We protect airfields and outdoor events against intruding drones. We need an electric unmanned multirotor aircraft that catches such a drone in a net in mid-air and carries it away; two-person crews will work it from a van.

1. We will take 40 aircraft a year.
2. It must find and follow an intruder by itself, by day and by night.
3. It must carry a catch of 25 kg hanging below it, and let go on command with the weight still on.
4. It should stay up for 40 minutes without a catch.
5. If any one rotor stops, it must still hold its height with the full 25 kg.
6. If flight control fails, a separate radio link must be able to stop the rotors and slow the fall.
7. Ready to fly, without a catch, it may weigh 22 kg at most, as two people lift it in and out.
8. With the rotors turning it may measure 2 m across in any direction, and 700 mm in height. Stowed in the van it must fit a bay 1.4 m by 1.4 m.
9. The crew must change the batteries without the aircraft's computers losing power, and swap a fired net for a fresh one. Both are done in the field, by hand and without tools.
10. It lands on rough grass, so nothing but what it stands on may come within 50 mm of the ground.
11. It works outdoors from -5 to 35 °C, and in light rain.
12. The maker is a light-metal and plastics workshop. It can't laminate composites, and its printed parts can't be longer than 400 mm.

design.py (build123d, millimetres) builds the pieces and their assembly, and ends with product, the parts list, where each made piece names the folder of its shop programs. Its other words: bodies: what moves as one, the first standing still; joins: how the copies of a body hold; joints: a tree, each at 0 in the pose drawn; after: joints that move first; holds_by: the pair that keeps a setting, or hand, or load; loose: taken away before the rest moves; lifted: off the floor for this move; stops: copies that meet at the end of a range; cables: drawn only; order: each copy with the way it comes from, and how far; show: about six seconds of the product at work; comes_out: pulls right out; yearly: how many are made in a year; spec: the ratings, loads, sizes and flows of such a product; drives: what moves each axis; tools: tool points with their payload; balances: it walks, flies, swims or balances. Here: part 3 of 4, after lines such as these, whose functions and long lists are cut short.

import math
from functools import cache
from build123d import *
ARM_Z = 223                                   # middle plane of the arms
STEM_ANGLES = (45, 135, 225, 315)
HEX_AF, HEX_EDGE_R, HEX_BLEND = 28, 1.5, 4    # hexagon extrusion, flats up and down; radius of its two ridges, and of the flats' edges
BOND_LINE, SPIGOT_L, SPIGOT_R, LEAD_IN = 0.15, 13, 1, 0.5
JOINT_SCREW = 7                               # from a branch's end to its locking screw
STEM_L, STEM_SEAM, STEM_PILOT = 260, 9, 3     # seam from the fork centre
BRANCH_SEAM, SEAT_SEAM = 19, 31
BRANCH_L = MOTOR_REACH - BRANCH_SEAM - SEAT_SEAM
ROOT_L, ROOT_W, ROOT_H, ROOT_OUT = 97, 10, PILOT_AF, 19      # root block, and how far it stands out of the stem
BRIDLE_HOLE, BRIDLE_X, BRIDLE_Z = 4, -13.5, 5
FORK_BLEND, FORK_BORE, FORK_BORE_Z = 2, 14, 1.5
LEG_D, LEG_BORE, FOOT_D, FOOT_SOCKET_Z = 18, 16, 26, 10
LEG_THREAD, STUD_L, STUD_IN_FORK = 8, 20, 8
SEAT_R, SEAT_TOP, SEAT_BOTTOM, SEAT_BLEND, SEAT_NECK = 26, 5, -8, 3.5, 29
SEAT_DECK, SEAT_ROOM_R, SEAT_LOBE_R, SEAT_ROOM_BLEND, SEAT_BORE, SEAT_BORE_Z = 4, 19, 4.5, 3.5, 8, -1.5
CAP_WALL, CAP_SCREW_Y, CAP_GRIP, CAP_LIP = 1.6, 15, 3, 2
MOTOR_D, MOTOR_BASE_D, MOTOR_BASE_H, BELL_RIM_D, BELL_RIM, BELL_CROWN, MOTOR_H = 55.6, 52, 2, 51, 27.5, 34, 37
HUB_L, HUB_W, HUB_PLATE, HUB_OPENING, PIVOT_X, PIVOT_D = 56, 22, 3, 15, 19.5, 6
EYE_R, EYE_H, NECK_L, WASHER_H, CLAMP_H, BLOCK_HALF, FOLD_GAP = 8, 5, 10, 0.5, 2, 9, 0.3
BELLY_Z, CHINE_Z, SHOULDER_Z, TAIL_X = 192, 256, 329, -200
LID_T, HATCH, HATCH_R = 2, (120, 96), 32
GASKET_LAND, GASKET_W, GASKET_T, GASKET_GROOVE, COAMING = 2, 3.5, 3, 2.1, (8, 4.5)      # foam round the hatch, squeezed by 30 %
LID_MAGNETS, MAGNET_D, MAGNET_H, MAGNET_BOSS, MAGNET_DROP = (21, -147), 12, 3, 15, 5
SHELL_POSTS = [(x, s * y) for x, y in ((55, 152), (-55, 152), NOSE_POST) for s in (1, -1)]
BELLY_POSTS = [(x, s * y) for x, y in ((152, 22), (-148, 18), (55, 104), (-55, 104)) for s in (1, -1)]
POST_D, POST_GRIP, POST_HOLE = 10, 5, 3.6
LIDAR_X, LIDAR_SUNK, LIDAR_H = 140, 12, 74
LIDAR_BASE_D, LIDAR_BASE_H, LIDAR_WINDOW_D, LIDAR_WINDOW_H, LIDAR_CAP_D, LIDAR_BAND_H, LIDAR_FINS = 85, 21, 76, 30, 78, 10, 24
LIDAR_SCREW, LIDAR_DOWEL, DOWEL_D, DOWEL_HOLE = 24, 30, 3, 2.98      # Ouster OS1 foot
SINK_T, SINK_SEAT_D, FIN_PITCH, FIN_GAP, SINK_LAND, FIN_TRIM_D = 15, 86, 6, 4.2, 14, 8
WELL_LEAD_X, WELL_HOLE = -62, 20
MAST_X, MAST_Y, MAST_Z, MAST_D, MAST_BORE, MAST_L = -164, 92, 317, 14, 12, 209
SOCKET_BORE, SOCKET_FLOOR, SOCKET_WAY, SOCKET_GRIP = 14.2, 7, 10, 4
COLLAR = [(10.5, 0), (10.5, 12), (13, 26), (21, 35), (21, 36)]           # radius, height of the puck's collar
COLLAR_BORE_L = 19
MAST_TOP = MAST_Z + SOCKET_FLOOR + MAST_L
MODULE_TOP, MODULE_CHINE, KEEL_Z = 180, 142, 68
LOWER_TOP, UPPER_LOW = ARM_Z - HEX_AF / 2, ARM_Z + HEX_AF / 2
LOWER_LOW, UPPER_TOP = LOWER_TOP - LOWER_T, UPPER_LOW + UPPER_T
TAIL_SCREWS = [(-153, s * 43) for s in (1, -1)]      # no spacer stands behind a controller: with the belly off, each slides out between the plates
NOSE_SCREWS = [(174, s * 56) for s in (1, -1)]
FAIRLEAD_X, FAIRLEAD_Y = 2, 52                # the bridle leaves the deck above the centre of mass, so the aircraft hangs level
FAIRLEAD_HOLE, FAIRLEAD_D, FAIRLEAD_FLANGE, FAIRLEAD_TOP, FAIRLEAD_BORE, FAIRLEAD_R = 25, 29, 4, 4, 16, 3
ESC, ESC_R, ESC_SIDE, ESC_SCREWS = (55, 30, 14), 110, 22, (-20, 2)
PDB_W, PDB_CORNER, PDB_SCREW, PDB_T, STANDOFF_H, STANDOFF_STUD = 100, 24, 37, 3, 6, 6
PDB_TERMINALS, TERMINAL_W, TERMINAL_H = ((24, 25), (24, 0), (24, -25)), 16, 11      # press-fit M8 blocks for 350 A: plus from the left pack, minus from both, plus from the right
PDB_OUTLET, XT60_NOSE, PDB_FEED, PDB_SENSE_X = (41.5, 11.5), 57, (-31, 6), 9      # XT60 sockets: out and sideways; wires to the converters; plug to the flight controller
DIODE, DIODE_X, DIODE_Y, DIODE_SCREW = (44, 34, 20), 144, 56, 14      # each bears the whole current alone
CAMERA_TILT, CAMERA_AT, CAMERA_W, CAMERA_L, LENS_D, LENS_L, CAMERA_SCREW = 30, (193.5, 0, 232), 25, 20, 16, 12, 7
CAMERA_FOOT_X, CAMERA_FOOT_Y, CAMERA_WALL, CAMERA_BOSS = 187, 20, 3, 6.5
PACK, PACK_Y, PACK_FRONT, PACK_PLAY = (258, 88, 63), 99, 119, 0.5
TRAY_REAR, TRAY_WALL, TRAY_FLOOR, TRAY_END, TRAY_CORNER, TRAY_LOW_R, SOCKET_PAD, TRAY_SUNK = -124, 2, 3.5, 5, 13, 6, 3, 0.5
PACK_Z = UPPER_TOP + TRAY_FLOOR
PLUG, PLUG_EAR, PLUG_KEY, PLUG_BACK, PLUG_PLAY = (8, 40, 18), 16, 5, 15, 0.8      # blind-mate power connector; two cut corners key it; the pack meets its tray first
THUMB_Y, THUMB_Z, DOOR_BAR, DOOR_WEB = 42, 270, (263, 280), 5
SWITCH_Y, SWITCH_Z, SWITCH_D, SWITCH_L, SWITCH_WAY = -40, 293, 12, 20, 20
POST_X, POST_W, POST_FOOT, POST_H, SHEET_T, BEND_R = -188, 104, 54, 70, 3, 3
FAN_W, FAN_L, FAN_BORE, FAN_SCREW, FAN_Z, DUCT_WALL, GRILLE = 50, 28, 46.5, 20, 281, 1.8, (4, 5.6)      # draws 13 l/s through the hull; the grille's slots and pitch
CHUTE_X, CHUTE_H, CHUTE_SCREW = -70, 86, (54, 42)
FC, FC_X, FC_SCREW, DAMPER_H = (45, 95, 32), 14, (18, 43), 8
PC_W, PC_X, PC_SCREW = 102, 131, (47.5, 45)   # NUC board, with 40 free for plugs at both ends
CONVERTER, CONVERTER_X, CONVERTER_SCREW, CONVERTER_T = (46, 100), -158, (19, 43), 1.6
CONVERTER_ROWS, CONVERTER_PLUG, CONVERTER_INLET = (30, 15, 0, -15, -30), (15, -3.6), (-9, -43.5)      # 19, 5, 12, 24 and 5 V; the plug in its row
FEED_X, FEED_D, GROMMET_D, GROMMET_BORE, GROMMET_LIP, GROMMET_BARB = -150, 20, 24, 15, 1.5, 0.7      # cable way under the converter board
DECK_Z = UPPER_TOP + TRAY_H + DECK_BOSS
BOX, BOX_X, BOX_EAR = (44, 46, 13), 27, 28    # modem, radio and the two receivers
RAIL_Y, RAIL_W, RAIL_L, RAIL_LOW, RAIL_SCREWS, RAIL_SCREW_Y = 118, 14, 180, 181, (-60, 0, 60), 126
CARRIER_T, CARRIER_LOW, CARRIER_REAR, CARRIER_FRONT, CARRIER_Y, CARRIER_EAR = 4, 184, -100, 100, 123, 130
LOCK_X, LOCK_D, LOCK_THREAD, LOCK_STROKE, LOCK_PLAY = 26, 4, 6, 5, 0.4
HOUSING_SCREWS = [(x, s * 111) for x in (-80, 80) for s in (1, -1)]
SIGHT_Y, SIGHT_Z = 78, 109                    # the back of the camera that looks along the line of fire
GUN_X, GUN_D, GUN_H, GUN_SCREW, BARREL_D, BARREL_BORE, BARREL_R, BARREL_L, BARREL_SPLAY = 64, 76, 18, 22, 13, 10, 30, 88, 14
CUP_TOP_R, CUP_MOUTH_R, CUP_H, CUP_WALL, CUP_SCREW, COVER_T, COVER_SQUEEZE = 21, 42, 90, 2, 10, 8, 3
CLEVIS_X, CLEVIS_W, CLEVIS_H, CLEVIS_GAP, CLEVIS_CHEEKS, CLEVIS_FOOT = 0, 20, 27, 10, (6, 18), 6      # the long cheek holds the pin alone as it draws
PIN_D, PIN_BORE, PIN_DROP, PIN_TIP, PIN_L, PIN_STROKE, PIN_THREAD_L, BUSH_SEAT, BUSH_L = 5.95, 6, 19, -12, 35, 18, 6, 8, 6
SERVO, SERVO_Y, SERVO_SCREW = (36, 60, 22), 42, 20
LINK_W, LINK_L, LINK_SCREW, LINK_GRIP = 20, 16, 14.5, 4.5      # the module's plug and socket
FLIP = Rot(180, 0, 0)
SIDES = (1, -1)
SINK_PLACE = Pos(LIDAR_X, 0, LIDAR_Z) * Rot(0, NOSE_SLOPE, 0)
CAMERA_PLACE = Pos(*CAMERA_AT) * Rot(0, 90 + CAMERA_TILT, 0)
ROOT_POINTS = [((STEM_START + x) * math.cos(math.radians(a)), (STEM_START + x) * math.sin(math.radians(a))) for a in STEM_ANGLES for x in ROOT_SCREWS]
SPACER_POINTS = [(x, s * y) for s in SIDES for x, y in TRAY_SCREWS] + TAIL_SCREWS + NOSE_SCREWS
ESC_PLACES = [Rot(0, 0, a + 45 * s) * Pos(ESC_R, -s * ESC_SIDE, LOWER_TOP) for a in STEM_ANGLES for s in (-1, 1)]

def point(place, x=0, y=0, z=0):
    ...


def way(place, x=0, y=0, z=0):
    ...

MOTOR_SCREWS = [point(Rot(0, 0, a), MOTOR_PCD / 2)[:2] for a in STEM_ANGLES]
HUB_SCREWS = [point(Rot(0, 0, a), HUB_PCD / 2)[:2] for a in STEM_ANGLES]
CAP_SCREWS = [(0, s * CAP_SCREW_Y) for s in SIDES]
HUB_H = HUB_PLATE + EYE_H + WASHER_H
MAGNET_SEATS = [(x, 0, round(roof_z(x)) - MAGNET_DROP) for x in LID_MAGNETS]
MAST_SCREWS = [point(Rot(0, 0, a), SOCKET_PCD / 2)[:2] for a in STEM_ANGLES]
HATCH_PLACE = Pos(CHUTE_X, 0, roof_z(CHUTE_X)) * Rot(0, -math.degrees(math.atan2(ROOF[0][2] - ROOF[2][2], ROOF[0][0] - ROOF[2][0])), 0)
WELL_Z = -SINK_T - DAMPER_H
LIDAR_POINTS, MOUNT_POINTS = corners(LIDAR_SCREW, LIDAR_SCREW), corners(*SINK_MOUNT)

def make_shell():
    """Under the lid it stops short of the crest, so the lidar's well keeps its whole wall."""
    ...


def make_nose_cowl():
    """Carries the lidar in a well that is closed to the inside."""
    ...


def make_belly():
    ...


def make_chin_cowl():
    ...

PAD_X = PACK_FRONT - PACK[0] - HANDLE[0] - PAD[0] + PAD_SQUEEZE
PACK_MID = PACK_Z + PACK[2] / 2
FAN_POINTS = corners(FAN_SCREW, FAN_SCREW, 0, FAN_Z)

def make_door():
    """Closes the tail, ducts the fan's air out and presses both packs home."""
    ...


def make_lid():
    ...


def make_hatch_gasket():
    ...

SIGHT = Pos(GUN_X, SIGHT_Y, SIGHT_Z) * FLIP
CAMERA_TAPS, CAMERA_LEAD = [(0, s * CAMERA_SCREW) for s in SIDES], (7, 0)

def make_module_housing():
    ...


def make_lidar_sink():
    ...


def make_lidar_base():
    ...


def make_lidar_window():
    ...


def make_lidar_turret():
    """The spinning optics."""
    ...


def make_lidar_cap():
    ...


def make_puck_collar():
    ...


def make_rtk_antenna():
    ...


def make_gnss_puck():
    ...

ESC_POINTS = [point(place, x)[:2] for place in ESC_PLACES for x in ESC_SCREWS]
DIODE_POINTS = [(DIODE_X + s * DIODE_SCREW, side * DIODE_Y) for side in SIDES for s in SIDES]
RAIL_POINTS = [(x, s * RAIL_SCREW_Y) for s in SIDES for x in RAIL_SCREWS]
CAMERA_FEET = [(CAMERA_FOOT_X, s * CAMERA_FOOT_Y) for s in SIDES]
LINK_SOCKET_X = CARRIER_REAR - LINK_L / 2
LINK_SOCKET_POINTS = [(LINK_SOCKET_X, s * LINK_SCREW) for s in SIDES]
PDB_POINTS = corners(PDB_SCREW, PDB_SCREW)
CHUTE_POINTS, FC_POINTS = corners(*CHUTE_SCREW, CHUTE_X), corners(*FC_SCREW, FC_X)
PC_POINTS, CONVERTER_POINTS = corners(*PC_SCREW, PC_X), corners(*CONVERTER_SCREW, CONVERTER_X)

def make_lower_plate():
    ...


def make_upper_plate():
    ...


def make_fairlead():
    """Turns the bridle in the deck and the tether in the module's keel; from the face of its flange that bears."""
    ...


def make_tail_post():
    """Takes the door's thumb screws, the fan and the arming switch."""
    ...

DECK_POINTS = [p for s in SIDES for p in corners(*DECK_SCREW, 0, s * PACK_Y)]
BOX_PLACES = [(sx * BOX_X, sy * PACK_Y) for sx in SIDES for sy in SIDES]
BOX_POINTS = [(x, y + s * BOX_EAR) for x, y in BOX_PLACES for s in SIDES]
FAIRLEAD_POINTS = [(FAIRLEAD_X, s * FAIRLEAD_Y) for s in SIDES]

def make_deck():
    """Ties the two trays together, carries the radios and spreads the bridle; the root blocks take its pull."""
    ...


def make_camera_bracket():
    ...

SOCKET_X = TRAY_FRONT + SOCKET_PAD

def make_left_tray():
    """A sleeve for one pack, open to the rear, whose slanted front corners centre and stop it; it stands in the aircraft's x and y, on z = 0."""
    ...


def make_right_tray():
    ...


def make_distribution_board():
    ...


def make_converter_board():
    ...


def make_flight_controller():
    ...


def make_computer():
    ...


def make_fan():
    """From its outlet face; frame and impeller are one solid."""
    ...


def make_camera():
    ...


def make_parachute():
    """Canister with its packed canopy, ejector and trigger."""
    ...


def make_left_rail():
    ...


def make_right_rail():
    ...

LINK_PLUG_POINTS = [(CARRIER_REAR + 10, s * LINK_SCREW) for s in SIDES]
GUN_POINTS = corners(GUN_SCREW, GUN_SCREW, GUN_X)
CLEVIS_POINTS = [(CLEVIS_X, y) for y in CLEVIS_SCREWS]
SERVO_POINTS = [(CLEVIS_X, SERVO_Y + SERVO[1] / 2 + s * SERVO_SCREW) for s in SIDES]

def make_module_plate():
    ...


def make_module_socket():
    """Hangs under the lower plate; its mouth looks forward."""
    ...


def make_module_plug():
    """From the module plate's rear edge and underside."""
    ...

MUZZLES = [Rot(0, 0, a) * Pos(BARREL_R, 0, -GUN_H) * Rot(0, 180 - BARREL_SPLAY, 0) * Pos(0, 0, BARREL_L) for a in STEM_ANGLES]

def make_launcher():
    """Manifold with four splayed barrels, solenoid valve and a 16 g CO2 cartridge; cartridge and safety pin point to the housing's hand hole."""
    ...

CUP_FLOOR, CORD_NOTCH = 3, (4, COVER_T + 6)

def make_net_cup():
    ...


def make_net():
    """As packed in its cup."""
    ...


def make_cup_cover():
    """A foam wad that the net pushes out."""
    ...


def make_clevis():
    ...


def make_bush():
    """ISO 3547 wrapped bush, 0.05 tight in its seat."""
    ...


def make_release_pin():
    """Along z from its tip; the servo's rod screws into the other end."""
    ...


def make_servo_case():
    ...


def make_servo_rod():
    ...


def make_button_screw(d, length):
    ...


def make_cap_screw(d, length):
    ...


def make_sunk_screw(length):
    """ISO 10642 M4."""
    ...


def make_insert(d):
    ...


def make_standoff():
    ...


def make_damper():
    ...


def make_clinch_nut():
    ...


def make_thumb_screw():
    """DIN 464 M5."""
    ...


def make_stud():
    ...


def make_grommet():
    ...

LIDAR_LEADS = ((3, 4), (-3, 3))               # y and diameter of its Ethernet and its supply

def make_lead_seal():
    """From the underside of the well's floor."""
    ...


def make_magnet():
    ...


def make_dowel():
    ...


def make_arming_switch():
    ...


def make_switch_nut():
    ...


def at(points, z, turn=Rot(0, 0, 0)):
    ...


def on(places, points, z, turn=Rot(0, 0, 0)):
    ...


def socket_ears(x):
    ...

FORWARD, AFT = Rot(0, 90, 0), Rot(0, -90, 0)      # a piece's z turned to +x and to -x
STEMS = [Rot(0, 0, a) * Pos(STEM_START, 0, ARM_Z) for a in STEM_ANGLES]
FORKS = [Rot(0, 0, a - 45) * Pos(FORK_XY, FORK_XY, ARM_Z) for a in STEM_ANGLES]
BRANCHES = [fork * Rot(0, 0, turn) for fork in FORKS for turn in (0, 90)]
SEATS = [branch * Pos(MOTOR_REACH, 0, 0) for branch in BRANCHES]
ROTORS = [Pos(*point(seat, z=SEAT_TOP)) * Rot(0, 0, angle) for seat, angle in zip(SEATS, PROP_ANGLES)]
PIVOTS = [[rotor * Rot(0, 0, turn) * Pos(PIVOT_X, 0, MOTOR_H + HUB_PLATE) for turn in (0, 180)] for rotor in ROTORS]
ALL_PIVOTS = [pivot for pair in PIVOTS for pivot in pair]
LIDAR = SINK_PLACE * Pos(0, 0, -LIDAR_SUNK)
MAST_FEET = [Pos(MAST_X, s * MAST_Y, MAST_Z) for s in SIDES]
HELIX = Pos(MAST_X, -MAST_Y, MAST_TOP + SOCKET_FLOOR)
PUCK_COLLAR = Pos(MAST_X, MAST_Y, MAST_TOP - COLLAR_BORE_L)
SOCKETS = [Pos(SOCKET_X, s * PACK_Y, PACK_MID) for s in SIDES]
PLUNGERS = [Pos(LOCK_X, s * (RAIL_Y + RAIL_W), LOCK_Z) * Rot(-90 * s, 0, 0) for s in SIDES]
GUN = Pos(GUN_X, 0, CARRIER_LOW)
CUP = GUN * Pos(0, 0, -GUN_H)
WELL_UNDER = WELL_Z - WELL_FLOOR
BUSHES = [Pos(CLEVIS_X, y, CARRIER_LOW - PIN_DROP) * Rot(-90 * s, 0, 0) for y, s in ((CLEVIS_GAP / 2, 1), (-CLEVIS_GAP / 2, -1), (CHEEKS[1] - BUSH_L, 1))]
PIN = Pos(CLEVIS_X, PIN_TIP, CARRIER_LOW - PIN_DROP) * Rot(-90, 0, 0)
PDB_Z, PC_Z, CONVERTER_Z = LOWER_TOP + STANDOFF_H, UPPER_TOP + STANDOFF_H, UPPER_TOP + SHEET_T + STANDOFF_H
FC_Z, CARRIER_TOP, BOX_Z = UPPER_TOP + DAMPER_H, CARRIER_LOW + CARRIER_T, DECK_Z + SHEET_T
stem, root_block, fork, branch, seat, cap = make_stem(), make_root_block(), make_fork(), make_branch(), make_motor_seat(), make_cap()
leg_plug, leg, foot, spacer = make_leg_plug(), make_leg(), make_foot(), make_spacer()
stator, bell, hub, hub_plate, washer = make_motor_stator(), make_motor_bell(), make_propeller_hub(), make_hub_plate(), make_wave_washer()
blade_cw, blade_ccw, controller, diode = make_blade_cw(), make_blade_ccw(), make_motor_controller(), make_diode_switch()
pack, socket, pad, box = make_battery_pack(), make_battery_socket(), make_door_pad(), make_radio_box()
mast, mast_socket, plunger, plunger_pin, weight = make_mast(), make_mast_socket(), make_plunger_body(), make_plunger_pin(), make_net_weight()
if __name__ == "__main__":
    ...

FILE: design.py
    standoff, damper, clinch, thumb, magnet, dowel = make_standoff(), make_damper(), make_clinch_nut(), make_thumb_screw(), make_magnet(), make_dowel()
    insert, small_insert, sunk = make_insert(3), make_insert(2.5), make_sunk_screw(16)
    m3x6, m3x8, m3x10, m4x12, m5x16 = [make_button_screw(*size) for size in ((3, 6), (3, 8), (3, 10), (4, 12), (5, 16))]
    stud, bush, fairlead, camera = make_stud(), make_bush(), make_fairlead(), make_camera()
    cap3, cap25 = make_cap_screw(3, 8), make_cap_screw(2.5, 8)
    assembly = Compound(children=[
        Pos(0, 0, LOWER_LOW) * make_lower_plate(),  # Lower plate-1
        Pos(0, 0, UPPER_LOW) * make_upper_plate(),  # Upper plate-1
        *[p * fairlead for p in at(FAIRLEAD_POINTS, BOX_Z, FLIP) + at([(CLEVIS_X, 0)], KEEL_Z)],  # Fairlead
        Pos(FEED_X, 0, UPPER_LOW) * make_grommet(),  # Grommet-1
        *[p * spacer for p in at(SPACER_POINTS, LOWER_TOP)],  # Spacer
        *[p * m4x12 for p in at(SPACER_POINTS, LOWER_LOW, FLIP) + at(NOSE_SCREWS, UPPER_TOP) + at(TAIL_SCREWS, UPPER_TOP + SHEET_T)],  # Spacer screw with thread lock
        *[p * stem for p in STEMS],  # Stem
        *[p * root_block for p in STEMS],  # Root block
        *[p * m5x16 for p in at(ROOT_POINTS, LOWER_LOW, FLIP) + at(ROOT_POINTS, UPPER_TOP)],  # Root screw with thread lock
        *[p * fork for p in FORKS],  # Fork
        *[p * Pos(BRANCH_SEAM, 0, 0) * branch for p in BRANCHES],  # Branch
        *[p * m3x8 for p in on(BRANCHES, [(BRANCH_SEAM + JOINT_SCREW, 0), (BRANCH_SEAM + BRANCH_L - JOINT_SCREW, 0)], -HEX_AF / 2, FLIP)],  # Joint screw with thread lock
        *[p * Pos(0, 0, STUD_IN_FORK - HEX_AF / 2) * stud for p in FORKS],  # Leg stud with thread lock
        *[p * Pos(0, 0, -HEX_AF / 2) * leg_plug for p in FORKS],  # Leg plug
        *[p * Pos(0, 0, FOOT_SOCKET_Z - ARM_Z) * leg for p in FORKS],  # Leg
        *[p * Pos(0, 0, -ARM_Z) * foot for p in FORKS],  # Foot
        *[p * seat for p in SEATS],  # Motor seat
        *[p * Pos(0, 0, SEAT_BOTTOM) * cap for p in SEATS],  # Cap
        *[p * m3x8 for p in on(SEATS, CAP_SCREWS, SEAT_BOTTOM - CAP_GRIP, FLIP)],  # Cap screw
        *[p * Pos(0, 0, SEAT_TOP) * stator for p in SEATS],  # Motor stator
        *[p * cap3 for p in on(SEATS, MOTOR_SCREWS, SEAT_TOP - SEAT_DECK, FLIP)],  # Motor screw with thread lock
        *[p * bell for p in ROTORS],  # Motor bell
        *[p * Pos(0, 0, MOTOR_H) * hub for p in ROTORS],  # Propeller hub

        *[p * cap3 for p in on(ROTORS, HUB_SCREWS, MOTOR_H + HUB_PLATE)],  # Hub screw with thread lock
        *[p * blade_cw for pair in PIVOTS[0::2] for p in pair],  # Propeller blade CW
        *[p * blade_ccw for pair in PIVOTS[1::2] for p in pair],  # Propeller blade CCW
        *[p * Pos(0, 0, EYE_H) * washer for p in ALL_PIVOTS],  # Wave washer
        *[p * Pos(0, 0, MOTOR_H + HUB_H) * hub_plate for p in ROTORS],  # Hub plate
        *[p * Pos(0, 0, EYE_H + WASHER_H + CLAMP_H) * m3x8 for p in ALL_PIVOTS],  # Pivot screw with thread lock
        *[p * controller for p in ESC_PLACES],  # Motor controller
        *[Pos(DIODE_X, s * DIODE_Y, LOWER_TOP) * diode for s in SIDES],  # Diode switch
        *[p * m3x8 for p in at(ESC_POINTS + DIODE_POINTS, LOWER_LOW, FLIP)],  # Controller screw
        *[p * standoff for p in at(PDB_POINTS, LOWER_TOP) + at(PC_POINTS, UPPER_TOP) + at(CONVERTER_POINTS, UPPER_TOP + SHEET_T)],  # Standoff
        Pos(0, 0, PDB_Z) * make_distribution_board(),  # Distribution board-1
        Pos(PC_X, 0, PC_Z) * make_computer(),  # Computer-1
        Pos(CONVERTER_X, 0, CONVERTER_Z) * make_converter_board(),  # Converter board-1
        *[p * m3x6 for p in at(PDB_POINTS, PDB_Z + PDB_T) + at(PC_POINTS, PC_Z + 1.6) + at(CONVERTER_POINTS, CONVERTER_Z + CONVERTER_T) + at(FC_POINTS, FC_Z + 3)],  # Board screw
        *[p * damper for p in at(FC_POINTS, UPPER_TOP)],  # Gel damper
        *[p * damper for p in on([SINK_PLACE], MOUNT_POINTS, -SINK_T, FLIP)],  # Damper
        Pos(FC_X, 0, FC_Z) * make_flight_controller(),  # Flight controller-1
        Pos() * make_camera_bracket(),  # Camera bracket-1
        *[p * camera for p in (CAMERA_PLACE, SIGHT)],  # Camera
        *[p * m3x8 for p in on([CAMERA_PLACE], CAMERA_TAPS, -CAMERA_WALL, FLIP) + at(CAMERA_FEET, LOWER_LOW, FLIP) + on([SIGHT], CAMERA_TAPS, -CAMERA_WALL, FLIP)],  # Camera screw
        Pos(0, 0, UPPER_TOP) * make_left_tray(),  # Left tray-1
        Pos(0, 0, UPPER_TOP) * make_right_tray(),  # Right tray-1
        *[p * sunk for p in at(SPACER_POINTS[:8], PACK_Z - TRAY_SUNK)],  # Tray screw
        *[p * socket for p in SOCKETS],  # Battery socket
        *[p * m3x8 for p in socket_ears(3)],  # Socket screw
        *[Pos(PACK_FRONT, s * PACK_Y, PACK_MID) * pack for s in SIDES],  # Battery pack
        Pos(0, 0, DECK_Z) * make_deck(),  # Deck-1
        Pos(*BOX_PLACES[0], BOX_Z) * box,  # Modem-1
        Pos(*BOX_PLACES[1], BOX_Z) * box,  # Termination receiver-1
        Pos(*BOX_PLACES[2], BOX_Z) * box,  # Radio-1
        Pos(*BOX_PLACES[3], BOX_Z) * box,  # RTK receiver-1
        *[p * m3x8 for p in at(DECK_POINTS, BOX_Z)],  # Deck screw
        *[p * m3x6 for p in at(BOX_POINTS, BOX_Z + 2)],  # Box screw
        Pos(CHUTE_X, 0, UPPER_TOP) * make_parachute(),  # Parachute-1
        *[p * m3x6 for p in at(CHUTE_POINTS, UPPER_TOP + 3)],  # Bracket screw with thread lock
        Pos() * make_tail_post(),  # Tail post-1
        *[Pos(POST_X + SHEET_T, s * THUMB_Y, THUMB_Z) * FORWARD * clinch for s in SIDES],  # Clinch nut
        Pos(POST_X, SWITCH_Y, SWITCH_Z) * AFT * make_arming_switch(),  # Arming switch-1
        Pos(POST_X + SHEET_T, SWITCH_Y, SWITCH_Z) * FORWARD * make_switch_nut(),  # Switch nut-1
        Pos(POST_X + SHEET_T, 0, FAN_Z) * FORWARD * make_fan(),  # Fan-1
        *[Pos(POST_X, y, z) * AFT * m3x8 for y, z in FAN_POINTS],  # Fan screw
        SINK_PLACE * make_lidar_sink(),  # Lidar heat sink-1
        *[p * dowel for p in on([SINK_PLACE], [(0, s * LIDAR_DOWEL) for s in SIDES], -SINK_T)],  # Dowel
        LIDAR * make_lidar_base(),  # Lidar base-1
        LIDAR * Pos(0, 0, LIDAR_BASE_H) * make_lidar_window(),  # Lidar window-1
        LIDAR * Pos(0, 0, LIDAR_BASE_H) * make_lidar_turret(),  # Lidar turret-1
        LIDAR * Pos(0, 0, LIDAR_BASE_H + LIDAR_WINDOW_H) * make_lidar_cap(),  # Lidar cap-1
        *[p * m3x8 for p in on([SINK_PLACE], LIDAR_POINTS, -SINK_T, FLIP)],  # Lidar screw
        *[p * m3x6 for p in on([SINK_PLACE], MOUNT_POINTS, WELL_UNDER, FLIP)],  # Damper screw
        SINK_PLACE * Pos(WELL_LEAD_X, 0, WELL_UNDER) * make_lead_seal(),  # Lead seal-1
        Pos() * make_shell(),  # Shell-1
        Pos() * make_nose_cowl(),  # Nose cowl-1
        Pos() * make_belly(),  # Belly-1
        Pos() * make_chin_cowl(),  # Chin cowl-1
        *[p * m3x8 for p in at(SHELL_POSTS, UPPER_LOW, FLIP) + at(BELLY_POSTS, LOWER_LOW - POST_GRIP, FLIP)],  # Hull screw
        *[p * insert for p in at(SHELL_POSTS, UPPER_TOP, FLIP) + at(DECK_POINTS, DECK_Z) + socket_ears(0) + at(HOUSING_SCREWS, CARRIER_LOW) + at(CAMERA_FEET, LOWER_TOP, FLIP)],  # Insert
        HATCH_PLACE * Pos(0, 0, -GASKET_GROOVE) * make_hatch_gasket(),  # Hatch gasket-1
        Pos() * make_lid(),  # Lid-1
        *[Pos(x, y, z - drop) * magnet for drop in (MAGNET_H, 0) for x, y, z in MAGNET_SEATS],  # Magnet
        Pos() * make_door(),  # Door-1
        *[Pos(PAD_X, s * PACK_Y, PACK_MID) * FORWARD * pad for s in SIDES],  # Door pad
        *[Pos(TAIL_X, s * THUMB_Y, THUMB_Z) * AFT * thumb for s in SIDES],  # Thumb screw
        *[p * mast_socket for p in MAST_FEET + [HELIX * FLIP]],  # Mast socket
        *[p * small_insert for p in on(MAST_FEET, MAST_SCREWS, 0)],  # Mast insert
        *[p * cap25 for p in on(MAST_FEET + [HELIX * FLIP], MAST_SCREWS, SOCKET_GRIP)],  # Mast screw
        *[p * Pos(0, 0, SOCKET_FLOOR) * mast for p in MAST_FEET],  # Mast
        HELIX * make_rtk_antenna(),  # RTK antenna-1
        PUCK_COLLAR * make_puck_collar(),  # Puck collar-1
        PUCK_COLLAR * Pos(0, 0, COLLAR[-1][1]) * make_gnss_puck(),  # GNSS puck-1
        Pos(0, RAIL_Y, LOWER_LOW) * make_left_rail(),  # Left rail-1
        Pos(0, -RAIL_Y, LOWER_LOW) * make_right_rail(),  # Right rail-1
        *[p * m4x12 for p in at(RAIL_POINTS, LOWER_TOP)],  # Rail screw with thread lock
        *[p * plunger for p in PLUNGERS],  # Plunger body
        *[p * plunger_pin for p in PLUNGERS],  # Plunger pin
        Pos(LINK_SOCKET_X, 0, LOWER_LOW) * make_module_socket(),  # Module socket-1
        *[p * m3x8 for p in at(LINK_SOCKET_POINTS, LOWER_LOW - LINK_GRIP, FLIP)],  # Module socket screw
        Pos(0, 0, CARRIER_LOW) * make_module_plate(),  # Module plate-1
        Pos() * make_module_housing(),  # Module housing-1
        Pos(CARRIER_REAR, 0, CARRIER_LOW) * make_module_plug(),  # Module plug-1
        *[p * m3x6 for p in at(LINK_PLUG_POINTS, CARRIER_LOW - 2.5, FLIP)],  # Plug screw
        *[p * m3x8 for p in at(HOUSING_SCREWS, CARRIER_TOP) + on([CUP], [(s * CUP_SCREW, 0) for s in SIDES], -CUP_FLOOR, FLIP)],  # Module screw
        *[p * m3x10 for p in at(SERVO_POINTS, CARRIER_LOW)],  # Servo screw
        *[p * m4x12 for p in at(GUN_POINTS + CLEVIS_POINTS, CARRIER_TOP)],  # Launcher screw with thread lock
        GUN * make_launcher(),  # Launcher-1
        *[GUN * p * weight for p in MUZZLES],  # Net weight
        CUP * make_net_cup(),  # Net cup-1
        CUP * make_net(),  # Net-1
        CUP * Pos(0, 0, -CUP_H) * make_cup_cover(),  # Cup cover-1
        Pos(CLEVIS_X, 0, CARRIER_LOW) * make_clevis(),  # Clevis-1
        *[p * bush for p in BUSHES],  # Bush
        PIN * make_release_pin(),  # Release pin-1
        PIN * Pos(0, 0, PIN_L) * make_servo_rod(),  # Servo rod-1
        Pos(CLEVIS_X, SERVO_Y, CARRIER_LOW - CLEVIS_FOOT) * make_servo_case(),  # Servo case-1
    ])


# ================================================================ the product
def names(piece, first, last=None):
    return [f"{piece}-{k}" for k in range(first, (last or first) + 1)]


def share(piece, k, each):
    """The copies of the k-th of several like groups."""
    return names(piece, k * each + 1, (k + 1) * each)


def made(folder, material, finish, threads=(), **more):
    return {"folder": folder, "material": material, "finish": finish, **({"threads": list(threads)} if threads else {}), **more}


def bought(name, finish, material, grams, threads=(), **more):
    return {"bought": name, "finish": finish, "material": material, "grams": grams, **({"threads": list(threads)} if threads else {}), **more}


def threads(d, points, z0, z1, male=False, pitch=None):
    return [{"male": male, "d": d, "pitch": pitch or {2.5: 0.45, 3: 0.5, 4: 0.7, 5: 0.8, 6: 1, 8: 1.25}[d], "from": [x, y, z0], "to": [x, y, z1]} for x, y in points]


def put(copies, source=None, travel=30):
    return {"put": [copies] if isinstance(copies, str) else copies, **({"from": source, "travel": travel} if source else {})}


ABOVE, BELOW, AHEAD, BEHIND, LEFT, RIGHT = (0, 0, 1), (0, 0, -1), (1, 0, 0), (-1, 0, 0), (0, 1, 0), (0, -1, 0)
CENTRE = [(0, 0)]
AL, HARD_AL, SHEET_AL = "aluminium 6061-T6", "aluminium 7075-T6", "aluminium 5052-H32"
ANODISED, CARBON, BLACK, BRIGHT = "#1a1a1c anodised", "#2b2b2d paint", "#1c1c1e plastic", "aluminium"
MOTOR = "brushless outrunner motor 5015, 55.6 x 37, KV190, 12S 44.4 V 1600 W, sensorless"
PROPELLER = "folding carbon propeller 18.4 x 5.9 inch"
LIDAR_UNIT = "lidar Ouster OS1, 360 degrees, 24 V 16 W, with motor, encoder and a lead with flat plug"
SERVO_UNIT = "linear servo 20 mm stroke, 200 N, 12 V 10 W, with lead screw and potentiometer"
PLUNGER_UNIT = "index plunger M6 with long hexagon body, 4 mm pin, spring, T handle and rest position"
BLADES = [share("Propeller blade CCW" if k % 2 else "Propeller blade CW", k // 2, 2) for k in range(8)]
CARRIED = (["Module plate-1", "Module housing-1", "Module plug-1", "Launcher-1", "Net cup-1", "Clevis-1", "Servo case-1", "Fairlead-3", "Camera-2"] + names("Bush", 1, 3) + names("Insert", 19, 22)
           + names("Plug screw", 1, 2) + names("Module screw", 1, 6) + names("Servo screw", 1, 2) + names("Camera screw", 5, 6) + names("Launcher screw with thread lock", 1, 6))
HANDS = ("left", "right")
THUMB_TURNS, SHOT = 8, 60
UNSCREWED = {f"{hand} thumb screw": 360 * THUMB_TURNS for hand in HANDS}
FIRED = {joint: SHOT for joint in ("weight 1", "weight 2", "weight 3", "weight 4", "net")}


def arm_steps(k):
    inward = way(STEMS[k], -1)
    steps = [put(f"Fork-{k + 1}"), put(f"Stem-{k + 1}", inward, 10), put(f"Root block-{k + 1}", inward, ROOT_L)]
    for n in (2 * k, 2 * k + 1):
        steps += [put(f"Branch-{n + 1}", way(BRANCHES[n], 1), 20), put(f"Motor seat-{n + 1}", way(BRANCHES[n], 1), 20)]
    steps += [put(share("Joint screw with thread lock", k, 4), BELOW, 12)]
    steps += [put([f"Motor stator-{n + 1}", f"Motor bell-{n + 1}"], ABOVE, 10) for n in (2 * k, 2 * k + 1)]
    return steps + [put(share("Motor screw with thread lock", k, 8), BELOW), put(share("Cap", k, 2), BELOW, 10), put(share("Cap screw", k, 4), BELOW),
                    put(f"Leg stud with thread lock-{k + 1}", BELOW, 12), put(f"Leg plug-{k + 1}", BELOW, 16), put(f"Leg-{k + 1}", BELOW, 40), put(f"Foot-{k + 1}", BELOW, 20)]


# Each lead is laid and plugged before what covers it goes on; the order names only the pieces
ORDER = [
    put("Lower plate-1"), put(["Left rail-1", "Right rail-1"], BELOW, 10), put(names("Rail screw with thread lock", 1, 6), ABOVE, 15),
    put("Module socket-1", BELOW, 10), put(names("Module socket screw", 1, 2), BELOW),
    put(names("Spacer", 1, 12), ABOVE, 10), put(names("Spacer screw with thread lock", 1, 12), BELOW, 15),
    put(names("Standoff", 1, 4), ABOVE, 10), put("Distribution board-1", ABOVE), put(names("Board screw", 1, 4), ABOVE, 10),
    # each controller is pushed onto its XT60 along the plate, and screwed down after
    *[put(f"Motor controller-{n + 1}", way(place, 1), 100) for n, place in enumerate(ESC_PLACES)], put(names("Diode switch", 1, 2), ABOVE, 10), put(names("Controller screw", 1, 20), BELOW, 12),
    {"group": "camera", "steps": [put("Camera bracket-1"), put(names("Insert", 23, 24), BELOW, 8), put("Camera-1", way(CAMERA_PLACE, z=1), 10), put(names("Camera screw", 1, 2), way(CAMERA_PLACE, z=-1), 12)]},
    put("@camera", ABOVE), put(names("Camera screw", 3, 4), BELOW, 12),
    *[step for k in range(4) for step in ({"group": f"arm {k + 1}", "steps": arm_steps(k)}, put(f"@arm {k + 1}", ABOVE, 40))],
    put(names("Root screw with thread lock", 1, 8), BELOW, 20),
    {"group": "upper plate", "steps": [put("Upper plate-1"), put("Grommet-1", ABOVE, 10)]}, put("@upper plate", ABOVE), put(names("Root screw with thread lock", 9, 16) + names("Spacer screw with thread lock", 13, 14), ABOVE, 20),
    {"group": "tail post", "steps": [put("Tail post-1"), put(names("Clinch nut", 1, 2), AHEAD, 5)]},
    put("@tail post", ABOVE), put(names("Spacer screw with thread lock", 15, 16), ABOVE, 15),
    put(names("Standoff", 5, 12) + names("Gel damper", 1, 4), ABOVE, 10), put(["Converter board-1", "Computer-1", "Flight controller-1"], ABOVE, 18), put(names("Board screw", 5, 16), ABOVE, 10),
    put("Arming switch-1", BEHIND, 25), put("Switch nut-1", AHEAD, 25), put("Fan-1", ABOVE, 60), put(names("Fan screw", 1, 4), BEHIND, 12),
    put("Parachute-1", ABOVE, 70), put(names("Bracket screw with thread lock", 1, 4), ABOVE, 12),
    *[step for k, hand in enumerate(HANDS) for step in (
        {"group": f"{hand} tray", "steps": [put(f"{hand.title()} tray-1"), put(names("Insert", 7 + 4 * k, 10 + 4 * k), ABOVE, 8), put(names("Insert", 15 + 2 * k, 16 + 2 * k), AHEAD, 8),
                                           put(f"Battery socket-{k + 1}", AHEAD, 20), put(share("Socket screw", k, 2), AHEAD, 12)]},
        put(f"@{hand} tray", ABOVE, 150))],
    put(names("Tray screw", 1, 8), ABOVE, 90),
    {"group": "deck", "steps": [put("Deck-1"), put(names("Fairlead", 1, 2), ABOVE, 10)]},
    put("@deck", ABOVE, 100), put(["Modem-1", "Termination receiver-1", "Radio-1", "RTK receiver-1"], ABOVE), put(names("Deck screw", 1, 8) + names("Box screw", 1, 8), ABOVE, 20),
    {"group": "rtk mast", "steps": [put("Mast socket-3"), put("RTK antenna-1", ABOVE, 10), put(names("Mast screw", 9, 12), BELOW, 40), put("Mast-2", BELOW)]},
    {"group": "lidar", "steps": [put("Lidar heat sink-1"), put(names("Dowel", 1, 2), way(LIDAR, z=1), 10), put(["Lidar base-1", "Lidar window-1", "Lidar turret-1", "Lidar cap-1"], way(LIDAR, z=1), 20),
                                 put(names("Lidar screw", 1, 4) + names("Damper", 1, 4), way(LIDAR, z=-1), 12)]},
    {"group": "shell", "steps": [put("Shell-1"), put("Nose cowl-1", AHEAD, 20), put(names("Insert", 1, 6), BELOW, 8), put(names("Mast insert", 1, 8) + names("Magnet", 1, 2), ABOVE, 15),
                                 put("Lead seal-1", way(LIDAR, z=1), 30), put("@lidar", way(LIDAR, z=1)),
                                 put(names("Damper screw", 1, 4), way(LIDAR, z=-1), 12), put("Hatch gasket-1", ABOVE, 10),
                                 put(names("Mast socket", 1, 2), ABOVE, 15), put(names("Mast screw", 1, 8), ABOVE, 40), put("Mast-1", ABOVE), put("@rtk mast", ABOVE),
                                 put("Puck collar-1", ABOVE), put("GNSS puck-1", ABOVE, 10)]},
    put("@shell", ABOVE, 180), put(names("Hull screw", 1, 6), BELOW, 40),
    {"group": "belly", "steps": [put("Belly-1"), put("Chin cowl-1", ABOVE, 20)]}, put("@belly", BELOW, 80), put(names("Hull screw", 7, 14), BELOW, 20),
    {"group": "lid", "steps": [put("Lid-1"), put(names("Magnet", 3, 4), BELOW, 10)]}, put("@lid", ABOVE),
    put(["Plunger body-1", "Plunger pin-1"], LEFT, 20), put(["Plunger body-2", "Plunger pin-2"], RIGHT, 20),
    {"group": "module", "steps": [
        put("Module plate-1"), put("Module plug-1", BELOW, 10), put(names("Plug screw", 1, 2), BELOW, 10),
        {"group": "servo", "steps": [put(["Servo case-1", "Servo rod-1"]), put("Release pin-1", RIGHT, 10)]},
        {"group": "release", "steps": [put("Clevis-1"), put("Bush-1", LEFT, 30), put("Bush-3", LEFT, 20), put("Bush-2", RIGHT, 20), put("@servo", LEFT, 40), put(names("Servo screw", 1, 2), ABOVE, 12)]},
        put("@release", BELOW, 10), put("Launcher-1", BELOW, 10), put(names("Launcher screw with thread lock", 1, 6), ABOVE, 15),
        put("Net cup-1", BELOW, 100), put(names("Module screw", 5, 6), BELOW, 100), put("Net-1", BELOW, 100), put("Cup cover-1", BELOW, 20),
        *[put(f"Net weight-{k + 1}", way(muzzle, z=1), 45) for k, muzzle in enumerate(MUZZLES)],
        {"group": "housing", "steps": [put("Module housing-1"), put(names("Insert", 19, 22), ABOVE, 8), put("Fairlead-3", BELOW, 10), put("Camera-2", BELOW, 40), put(names("Camera screw", 5, 6), ABOVE, 12)]},
        put("@housing", BELOW, 120), put(names("Module screw", 1, 4), ABOVE, 12)]},
    put("@module", AHEAD, 360) | {"aside": {f"Plunger pin-{k + 1}": way(place, z=LOCK_STROKE) for k, place in enumerate(PLUNGERS)}},      # the plungers stand in their rest position
    put(names("Battery pack", 1, 2), BEHIND, 330),
    {"group": "door", "steps": [put("Door-1"), put(names("Door pad", 1, 2), AHEAD, 10)]}, put("@door", BEHIND, 80), put(names("Thumb screw", 1, 2), BEHIND, 25),
    put(names("Propeller hub", 1, 8), ABOVE, 10), put(names("Hub screw with thread lock", 1, 32), ABOVE, 20), put([blade for pair in BLADES for blade in pair], ABOVE, 20),
    put(names("Wave washer", 1, 16), ABOVE, 10), put(names("Hub plate", 1, 8), ABOVE, 10), put(names("Pivot screw with thread lock", 1, 16), ABOVE, 12),
]


def cable(d, finish, *stations, body="frame"):
    """stations: a place and the heading there."""
    return {"d": d, "finish": finish, "through": [[body, list(place), list(heading)] for place, heading in stations]}


def cord(k):
    """From a weight to its corner of the net."""
    ends = ((f"weight {k + 1}", station(GUN * MUZZLES[k], (BARREL_BORE / 2 + 1, 0, 3))), ("net", station(GUN * Rot(0, 0, STEM_ANGLES[k]), (CUP_MOUTH_R - 5, 0, CORD_Z - CARRIER_LOW), BEHIND)))
    return {"d": 1, "finish": "white fabric", "through": [[body, list(place), list(heading)] for body, (place, heading) in ends]}


def station(frame, place, heading=AHEAD):
    return point(frame, *place), way(frame, *heading)


def flipped(side, *stations):
    """Stations given for the left side, on either side."""
    return [((x, side * y, z), (u, side * v, w)) for (x, y, z), (u, v, w) in stations]


def motor_cables(n):
    """Supply and signal of one controller, and its three phases through stem, fork and branch."""
    s, stem, branch, seat = 1 if n % 2 else -1, STEMS[n // 2], BRANCHES[n], SEATS[n]
    heading = (STEM_ANGLES[n // 2] + 45 * s) % 360
    sector = Rot(0, 0, heading)
    here = lambda u, v, z, du, dv, dz: station(sector, (u, -s * v, z), (du, -s * dv, dz))
    inner, beside, middle, top = ESC_R - ESC[0] / 2, ROOT_W / 2 + 3.05, LOWER_TOP + ESC[2] / 2, LOWER_TOP + ESC[2]
    phases = [here(inner, ESC_SIDE - 2, middle + 3, -1, 0, 0), here(66, 25.6, ARM_Z - 2.5, -1, 1, 0), here(60.4, 39, ARM_Z - 1, 0, 1, 0),
              station(stem, (0, s * beside, 0)), station(stem, (ROOT_L - ROOT_OUT + 4, s * beside, 0)), station(stem, (130, s * 3.2, FORK_BORE_Z)), station(stem, (STEM_L, s * 3.2, FORK_BORE_Z)),
              station(branch, (14, 0, FORK_BORE_Z)), station(branch, (60, 0, FORK_BORE_Z)), station(seat, (-70, 0, SEAT_BORE_Z)), station(seat, (-21, 0, SEAT_BORE_Z)), station(seat, (-7, 0, SEAT_TOP), (1, 0, 1.2))]
    if heading:
        start = Vector(point(sector, 5, -s * 3, FC_Z)) + Vector(3, 0)
        run = (Vector(point(sector, inner - 14, -s * 9, FC_Z)) - start).normalized()
        signal = [(tuple(start), BELOW), (tuple(start + run * 9 - Vector(0, 0, FC_Z - UPPER_LOW + 3)), tuple(run)), here(inner - 14, 9, UPPER_LOW - 7, 1, 0, 0)]
    else:      # the front pair run over the upper plate, clear of the packs' leads, and turn down past the window's edge
        signal = [here(FC_X + 16, 9, FC_Z, 0.5, 0, -1), here(FC_X + 27, 9, UPPER_TOP + 3.5, 1, 0, 0), here(inner - 10, 9, UPPER_TOP + 3.5, 1, 0, 0)]
    return [cable(5.8, "black rubber", *phases),
            cable(5, "red rubber", here(inner, PDB_OUTLET[1], middle + 2, -1, 0, 0), here(XT60_NOSE, PDB_OUTLET[1], PDB_Z + PDB_T + 4, -1, 0, 0)),
            cable(1.8, "white plastic", *signal, here(inner + 3, 9, top, 0.4, 0, -1))]


def pack_cables(side):
    """Both poles from a socket to its diode switch, and on over the controllers to the distribution board's terminals."""
    x, low, top, run = SOCKET_X + PLUG_BACK - 5, PACK_MID - PLUG[2] / 2 + 1, LOWER_TOP + DIODE[2], UPPER_LOW - 5.5
    back, (plus, minus, _), lug = DIODE_X - DIODE[0] / 2, PDB_TERMINALS, PDB_Z + PDB_T + TERMINAL_H + 2
    down = (0.2, -0.7, -0.7)
    return [cable(7.5, finish, *flipped(side, *stations)) for finish, stations in (
        ("red rubber", [((x, PACK_Y + 9, low), down), ((x + 10, DIODE_Y + 11, top), down)]),
        ("black rubber", [((x, PACK_Y - 9, low), down), ((x + 10, DIODE_Y - 3, top), down)]),
        ("red rubber", [((back, DIODE_Y + 2, top - 6), BEHIND), ((84, 38, run), (-1, -0.5, 0)), ((plus[0] + 8, plus[1], lug), (-1, -0.1, 0))]),
        ("black rubber", [((back, DIODE_Y - 9, top - 4), (-1, -0.1, 0.15)), ((84, 28.5, run), (-1, -0.55, 0)), ((minus[0] + 8, minus[1] + 4, lug), (-1, -0.4, 0))]))]


def beside_parachute(side, z, row):
    """From a converter's plug, round the canister into the gap between it and a tray."""
    x, y = CONVERTER_X + CONVERTER_PLUG[0], side * (CONVERTER_ROWS[row] + CONVERTER_PLUG[1])
    return flipped(side, ((x, y, CONVERTER_Z + CONVERTER_T), ABOVE), ((x, y, z - 18), ABOVE), ((x + 11, y / 2 + 26, z), (0.8, 0.9 - y / 50, 0.1)), ((-96, GAP_Y, z), AHEAD), ((-48, GAP_Y, z), AHEAD))


def converter_feed(side):
    """From its own fuse, through the grommet to its own inlet."""
    x, y = PDB_FEED
    return flipped(side, ((x, y, PDB_Z + PDB_T), ABOVE), ((x - 12, y - 1, 229), BEHIND), ((-76, 4, 226), BEHIND), ((FEED_X + 18, 4, 226), BEHIND),
                   ((FEED_X - 0.5, 2.5, UPPER_TOP - 1), (-0.5, 0.3, 0.8)), ((FEED_X - 10, 14, CONVERTER_Z - 3), (-0.5, 1, 0)), ((CONVERTER_X + CONVERTER_INLET[0], -CONVERTER_INLET[1], CONVERTER_Z), (0, 1, 0.7)))


def from_lidar(lead):
    """From the lidar's flat plug, down through the seal in the well's floor."""
    y = LIDAR_LEADS[lead][0]
    return [station(SINK_PLACE, (-LIDAR_BASE_D / 2, y, 7 - LIDAR_SUNK), BEHIND), station(SINK_PLACE, (WELL_LEAD_X + 12, y, 7 - LIDAR_SUNK), BEHIND),
            station(SINK_PLACE, (WELL_LEAD_X, y, WELL_Z), BELOW), station(SINK_PLACE, (WELL_LEAD_X, y, WELL_UNDER - 3), BELOW)]


def down_the_mast(side, top):
    return flipped(side, ((MAST_X, MAST_Y, top), BELOW), ((MAST_X - 2, MAST_Y, MAST_Z + 4), BELOW), ((MAST_X + 7, MAST_Y, 312), AHEAD), ((MAST_X + 30, MAST_Y, 312), AHEAD))


def bridle(k):
    """One leg: an eye through its root block, straight up to a fairlead, and on under the lid to the canister."""
    side, end = (1 if k < 2 else -1), (1 if k in (0, 3) else -1)
    eye, turn = Vector(point(STEMS[k], BRIDLE_X - 1, 0, ROOT_H / 2 + 8)), Vector(FAIRLEAD_X + 1.5 * end, side * (FAIRLEAD_Y - FAIRLEAD_BORE / 2 + 2), DECK_Z + 2)
    rise, round_block = tuple(turn - eye), ROOT_W / 2 + 2
    return [cable(2.5, "#c9b23c fabric", (tuple(eye), BELOW), station(STEMS[k], (BRIDLE_X, round_block, BRIDLE_Z + 4), BELOW), station(STEMS[k], (BRIDLE_X, 0, BRIDLE_Z), RIGHT),
                  station(STEMS[k], (BRIDLE_X, -round_block, BRIDLE_Z + 4), ABOVE), (tuple(eye), ABOVE)),
            cable(2.5, "#c9b23c fabric", (tuple(eye), rise), (tuple(turn - (turn - eye) * 0.1), rise), (tuple(turn), ABOVE),
                  *flipped(side, ((FAIRLEAD_X + 1.5 * end - 3, 30, 328), (-0.5, -1, 0.1)), ((CHUTE_X + HATCH[0] / 2 - 6, 8 - 2 * end, 328), (-1, -0.7, 0)), ((CHUTE_X + 36, 4 - 2 * end, UPPER_TOP + CHUTE_H - 3), (-1, 0, -0.5))))]


PIN_Z, BOX_MID, GAP_Y = CARRIER_LOW - PIN_DROP, BOX_Z + BOX[2] / 2, 50
BOX_IN, BOX_FRONT, PC_REAR, PORT_Z = PACK_Y - BOX[1] / 2, BOX_X + BOX[0] / 2, PC_X - PC_W / 2, PC_Z + 9
CORD_Z, EYE_LOOP = CARRIER_LOW - GUN_H - CUP_H + COVER_T + 3, 5.5

# Supply rails and what hangs on them:
#   44.4 V 300 A  two 12S packs; either alone bears it, through its socket, its diode switch and 16 mm2 leads to the distribution board
#                 A switch is a diode while its pack differs from the bus, as after a change of packs; in flight both conduct both ways, and the packs take the rotors' braking current
#                 Over 10 A of charging current for 1 s locks a switch as a diode, so a sound pack can't go on feeding a faulty one with more than that
#     8 x 36 A    board to each motor controller (XT60), controller to motor (three PTFE leads of 2.5 mm2); throttle from the flight controller; 22 A in a hover with the rated load
#     2 x 5 A     two fuses and two feeds to the converter board: the left for 19 V and one 5 V (2.6 A on empty packs), the right for 24 V, 12 V and the other 5 V (2.2 A)
#   24 V 1.5 A    converters to the lidar and the fan; Ethernet from the lidar to the computer
#   19 V 3.5 A    converters to the computer and its fan; both cameras and the modem on its USB; serial line to the flight controller
#   12 V 1.5 A    converters to the module's socket; launcher valve and release servo, enabled by the flight controller through the same socket
#   2 x 5 V 2 A   converters to the flight controller, which flies on either, feeds radio, RTK receiver and puck, and reads both current sensors and the bus voltage
#                 Each voltage leaves the converter board by a latched plug of its own series: 19 V Micro-Fit, 24 V Nano-Fit, 5 V JST XA; the 12 V lead is soldered in
#   Stop          one loop enables both diode switches, and cuts the motors when open; the arming switch and the termination receiver lie in it
#                 That receiver has its own cell and radio link, and fires the parachute; the parachute's own trigger opens the loop through it
# Only the packs' leads are drawn pole by pole: every other lead is one cable for all its cores, supply and return
# The leads' plugs, the phases' bullet plugs, cable ties and the service loops of antennas and lidar aren't drawn
# The braided sleeves lie round the phase leads and keep them off the windows' edges; they are drawn as cables of their own
# Bridle, cords and tether are ropes, listed here with the cables; the rest of the tether lies packed with the net
CABLES = [
    *[lead for n in range(8) for lead in motor_cables(n)], *[lead for side in SIDES for lead in pack_cables(side)],
    *[cable(13, "#202022 fabric", station(branch, (BRANCH_SEAM + SPIGOT_L + 1, 0, FORK_BORE_Z)), station(branch, (BRANCH_SEAM + BRANCH_L - SPIGOT_L - 1, 0, SEAT_BORE_Z))) for branch in BRANCHES],
    *[cable(16, "#202022 fabric", station(stem, (105, 0, FORK_BORE_Z)), station(stem, (STEM_L - STEM_PILOT - 1, 0, FORK_BORE_Z))) for stem in STEMS],
    *[cable(3.5, "red rubber", *converter_feed(side)) for side in SIDES],
    # to the module's socket: 12 V, the flight controller's line, and USB for the sight
    cable(3, "grey plastic", ((CONVERTER_X + CONVERTER_PLUG[0], CONVERTER_PLUG[1], CONVERTER_Z), (-0.5, 0.2, -1)), ((FEED_X + 4.5, -1, UPPER_LOW + 2), (0.1, 0.1, -1)), ((-134, 0, 230), AHEAD), ((LINK_SOCKET_X - 2, 0, LOWER_LOW), BELOW)),
    cable(2, "grey plastic", ((FC_X - 12, 16, FC_Z), BELOW), ((-8, 15, 234), BEHIND), ((-60, 13, 234), BEHIND), ((-92, 8, 231), (-1, -0.3, -0.3)), ((LINK_SOCKET_X + 1.5, 2, LOWER_LOW), BELOW)),
    cable(2.5, "black plastic", ((PC_REAR, -20, PORT_Z), BEHIND), ((44, -16, UPPER_TOP + 3.5), BEHIND), ((12, -16, UPPER_TOP + 3.5), BEHIND), ((-14, -15, 234), BEHIND), ((-60, -13, 234), BEHIND),
          ((-92, -8, 231), (-1, 0.3, -0.3)), ((LINK_SOCKET_X + 1.5, -2, LOWER_LOW), BELOW)),
    cable(2, "grey plastic", ((FC_X - 2, 0, FC_Z), BELOW), ((PDB_SENSE_X, 0, PDB_Z + PDB_T), BELOW)),
    # from the converters
    cable(3.5, "black plastic", *beside_parachute(1, 288, 0), ((30, GAP_Y, 288), AHEAD), ((PC_REAR, 28, PORT_Z), AHEAD)),
    *[cable(2.5, "red plastic", *beside_parachute(side, 282, row), *flipped(side, ((-16, 39, 280), (1, -0.7, -0.2)), ((0, 33, FC_Z + 14), BELOW))) for side, row in ((1, 1), (-1, 4))],
    cable(3, "black plastic", *beside_parachute(-1, 288, 3), ((30, -GAP_Y, 288), AHEAD), ((62, -14, 298), (0.4, 1, 0.4)), *[(place, tuple(-v for v in heading)) for place, heading in reversed(from_lidar(1))]),
    cable(2, "red plastic", ((CONVERTER_X + CONVERTER_PLUG[0] - 3, CONVERTER_ROWS[3] + CONVERTER_PLUG[1], CONVERTER_Z + CONVERTER_T), ABOVE), ((CONVERTER_X + 12, -19, 268), ABOVE),
          ((POST_X + SHEET_T + FAN_L, -FAN_W / 2 + 1, FAN_Z - 3), BEHIND)),
    # to the computer's ports
    cable(4, "blue plastic", *from_lidar(0), ((60, 0, 276), (-0.1, 0, -1)), ((PC_REAR, -2, PORT_Z), AHEAD)),
    cable(3, "blue plastic", ((BOX_FRONT, BOX_IN + 8, BOX_MID), AHEAD), ((66, 64, 318), (0, -1, -0.5)), ((58, 22, 276), (0, -0.3, -1)), ((PC_REAR, 18, PORT_Z), AHEAD)),
    cable(3, "black plastic", ((PC_X + PC_W / 2, 0, PORT_Z + 3), AHEAD), ((PC_X + PC_W / 2 + 10, 0, PORT_Z + 3), AHEAD), station(CAMERA_PLACE, (-CAMERA_W / 2, 0, 10), AHEAD)),
    cable(2.5, "grey plastic", ((FC_X + FC[0] / 2, 8, FC_Z + 10), AHEAD), ((PC_REAR, 8, PORT_Z), AHEAD)),
    # to the flight controller: radio and RTK receiver, the parachute's trigger, the puck and the current sensors
    *[cable(3, "grey plastic", *flipped(side, ((-12, BOX_IN, BOX_MID + 1), (0.5, -1, 0)), ((6, 69, BOX_MID + 1), AHEAD), ((28, 62, BOX_MID), (1, -0.8, -0.3)), ((36, 42, 300), (0, -0.4, -1)), ((28, 30, FC_Z + 14), BELOW))) for side in SIDES],
    cable(2, "yellow plastic", ((8, -26, FC_Z + 14), ABOVE), ((4, -22, 286), (-0.5, 0.6, 0.8)), ((CHUTE_X + HATCH[0] / 2 - 1, -8, 292), BEHIND)),
    cable(3, "black plastic", *down_the_mast(-1, MAST_TOP + SOCKET_FLOOR), ((-80, -MAST_Y, 319), (1, 0, 0.2)), ((-BOX_FRONT, -MAST_Y, BOX_MID), AHEAD)),
    cable(3, "black plastic", *down_the_mast(1, MAST_TOP - COLLAR_BORE_L + COLLAR[-1][1]), ((-112, 66, 313), (0.3, -1, 0)), ((-96, GAP_Y, 308), (1, -0.1, -0.5)), ((-48, GAP_Y, 296), AHEAD), ((-14, 36, 294), (1, -0.7, -0.1)), ((8, 27, FC_Z + 14), BELOW)),
    *[cable(1.8, "white plastic", *flipped(side, ((FC_X + FC[0] / 2, 30, FC_Z + 6), AHEAD), ((72, 26, UPPER_TOP + 3), AHEAD), ((112, 24, UPPER_TOP + 1), (1, 0, -0.3)), ((DIODE_X - 4, DIODE_Y - DIODE[1] / 2, LOWER_TOP + 17), LEFT))) for side in SIDES],
    # the stop loop: arming switch, termination receiver, both diode switches; and that receiver's lead to the parachute
    cable(2, "yellow plastic", ((POST_X + SWITCH_L, SWITCH_Y, SWITCH_Z), AHEAD), ((-110, -GAP_Y, 294), AHEAD), ((30, -GAP_Y, 296), AHEAD), ((46, -54, 316), (0, -0.5, 1)), ((44, -BOX_IN, BOX_MID + 2), RIGHT)),
    cable(2, "yellow plastic", ((BOX_FRONT, -BOX_IN - 8, BOX_MID), AHEAD), ((84, -62, 314), (1, 0.7, -0.3)), ((120, -49.5, 294), (1, 0.1, -0.3)), ((152, -56, 266), (0.1, -0.1, -1)), ((153, -57, UPPER_LOW), BELOW), ((158, -54, LOWER_TOP + DIODE[2]), (0.6, 0.3, -1))),
    cable(2, "yellow plastic", ((DIODE_X + 14, DIODE[1] / 2 - DIODE_Y, LOWER_TOP + 17), LEFT), ((DIODE_X + 14, 0, UPPER_LOW - 3), LEFT), ((DIODE_X + 14, DIODE_Y - DIODE[1] / 2, LOWER_TOP + 17), LEFT)),
    cable(2, "yellow plastic", ((38, -BOX_IN, BOX_MID + 3), LEFT), ((32, -40, 316), (-0.2, 1, -0.5)), ((14, -10, 304), (-1, 0.6, -0.1)), ((CHUTE_X + HATCH[0] / 2 - 1, 0, 302), BEHIND)),
    # the parachute's aramid bridle
    *[rope for k in range(4) for rope in bridle(k)],
    # in the module: valve, servo, sight, the weights' cords, and the tether with its steel eye round the pin
    cable(2.5, "red plastic", ((CARRIER_REAR + 12, -4, CARRIER_LOW - 2.5), BELOW), ((-72, -14, 166), (1, -0.6, -0.2)), ((GUN_X - 46, -34, 158), (1, -0.3, 0)), ((GUN_X - 15, -42, 161), AHEAD), body="module"),
    cable(2.5, "grey plastic", ((CARRIER_REAR + 12, 4, CARRIER_LOW - 2.5), BELOW), ((-76, 22, 168), (0.5, 1, 0)), ((CLEVIS_X - SERVO[0] / 2, 90, 168), AHEAD), body="module"),
    cable(2.5, "black plastic", ((CARRIER_REAR + 12, 0, CARRIER_LOW - 2.5), BELOW), ((-76, 16, 160), (0.6, 1, -0.5)), ((CLEVIS_X - 2, 66, 144), (1, 0.4, 0)), ((GUN_X - 10, SIGHT_Y, 136), (1, 0, -0.3)), station(SIGHT, (*CAMERA_LEAD, 0), ABOVE), body="module"),
    *[cord(k) for k in range(4)],
    cable(3, "stainless steel", *[station(Pos(CLEVIS_X, 0, PIN_Z - 1) * Rot(0, turn, 0), (0, 0, -EYE_LOOP), BEHIND) for turn in range(0, 361, 90)], body="module"),
    cable(2, "white fabric", ((CLEVIS_X, 0, PIN_Z - 1 - EYE_LOOP), BELOW), ((CLEVIS_X + 3, 0, KEEL_Z), BELOW), ((CLEVIS_X + 12, 0, KEEL_Z - FAIRLEAD_FLANGE - 5), AHEAD),
          ((GUN_X - CUP_MOUTH_R - 2.5, 0, KEEL_Z + 6), ABOVE), ((GUN_X - CUP_MOUTH_R + 5, 0, CORD_Z), AHEAD), body="module"),
]

product = {
    "name": "Drone interceptor, net-capture octocopter",
    "yearly": 40,
    "pieces": {
        "Lower plate": made("lower_plate", HARD_AL, ANODISED), "Upper plate": made("upper_plate", HARD_AL, ANODISED), "Spacer": made("spacer", AL, ANODISED),
        "Stem": made("stem", AL, ANODISED), "Root block": made("root_block", AL, BRIGHT), "Branch": made("branch", AL, ANODISED),
        "Fork": made("fork", AL, ANODISED), "Leg plug": made("leg_plug", AL, ANODISED), "Fairlead": made("fairlead", AL, ANODISED),
        "Motor seat": made("motor_seat", AL, ANODISED), "Cap": made("cap", "PA12", "#e0a800 paint"),
        "Shell": made("shell", "PA12", CARBON), "Belly": made("belly", "PA12", CARBON), "Door": made("door", "PA12", CARBON), "Lid": made("lid", "PA12", CARBON),
        "Nose cowl": made("nose_cowl", "PA12", CARBON), "Chin cowl": made("chin_cowl", "PA12", CARBON),
        "Left tray": made("left_tray", "PA12", "grey plastic"), "Right tray": made("right_tray", "PA12", "grey plastic"), "Door pad": made("door_pad", "foam", "black foam"),
        "Deck": made("deck", SHEET_AL, BRIGHT), "Tail post": made("tail_post", SHEET_AL, BRIGHT), "Hatch gasket": made("hatch_gasket", "foam", "black foam"),
        "Lidar heat sink": made("lidar_sink", AL, ANODISED), "Camera bracket": made("camera_bracket", "PA12", "grey plastic"),
        "Mast socket": made("mast_socket", AL, ANODISED), "Puck collar": made("puck_collar", AL, ANODISED),
        "Left rail": made("left_rail", AL, ANODISED), "Right rail": made("right_rail", AL, ANODISED), "Module plate": made("module_plate", HARD_AL, ANODISED),
        "Module housing": made("module_housing", "PA12", CARBON), "Net cup": made("net_cup", "PA12", BLACK), "Cup cover": made("cup_cover", "foam", "black foam"),
        "Clevis": made("clevis", HARD_AL, ANODISED), "Release pin": made("release_pin", "stainless steel 303", "stainless steel"),
        "Distribution board": made("distribution_board", "FR4", "green plastic"), "Converter board": made("converter_board", "FR4", "green plastic"),
        "Motor stator": bought(MOTOR, ANODISED, "electrical steel", 150, threads(3, MOTOR_SCREWS, 0, 6)),
        "Motor bell": bought(MOTOR, ANODISED, "aluminium", 95, threads(3, HUB_SCREWS, MOTOR_H, MOTOR_H - 7)),
        "Propeller hub": bought(PROPELLER + ", hub", ANODISED, "aluminium", 12, threads(3, [(s * PIVOT_X, 0) for s in SIDES], HUB_H, 0)),
        "Hub plate": bought(PROPELLER + ", top plate", ANODISED, "aluminium", 4),
        "Propeller blade CW": bought(PROPELLER + ", clockwise blade", BLACK, "carbon fibre", 16),
        "Propeller blade CCW": bought(PROPELLER + ", anticlockwise blade", BLACK, "carbon fibre", 16),
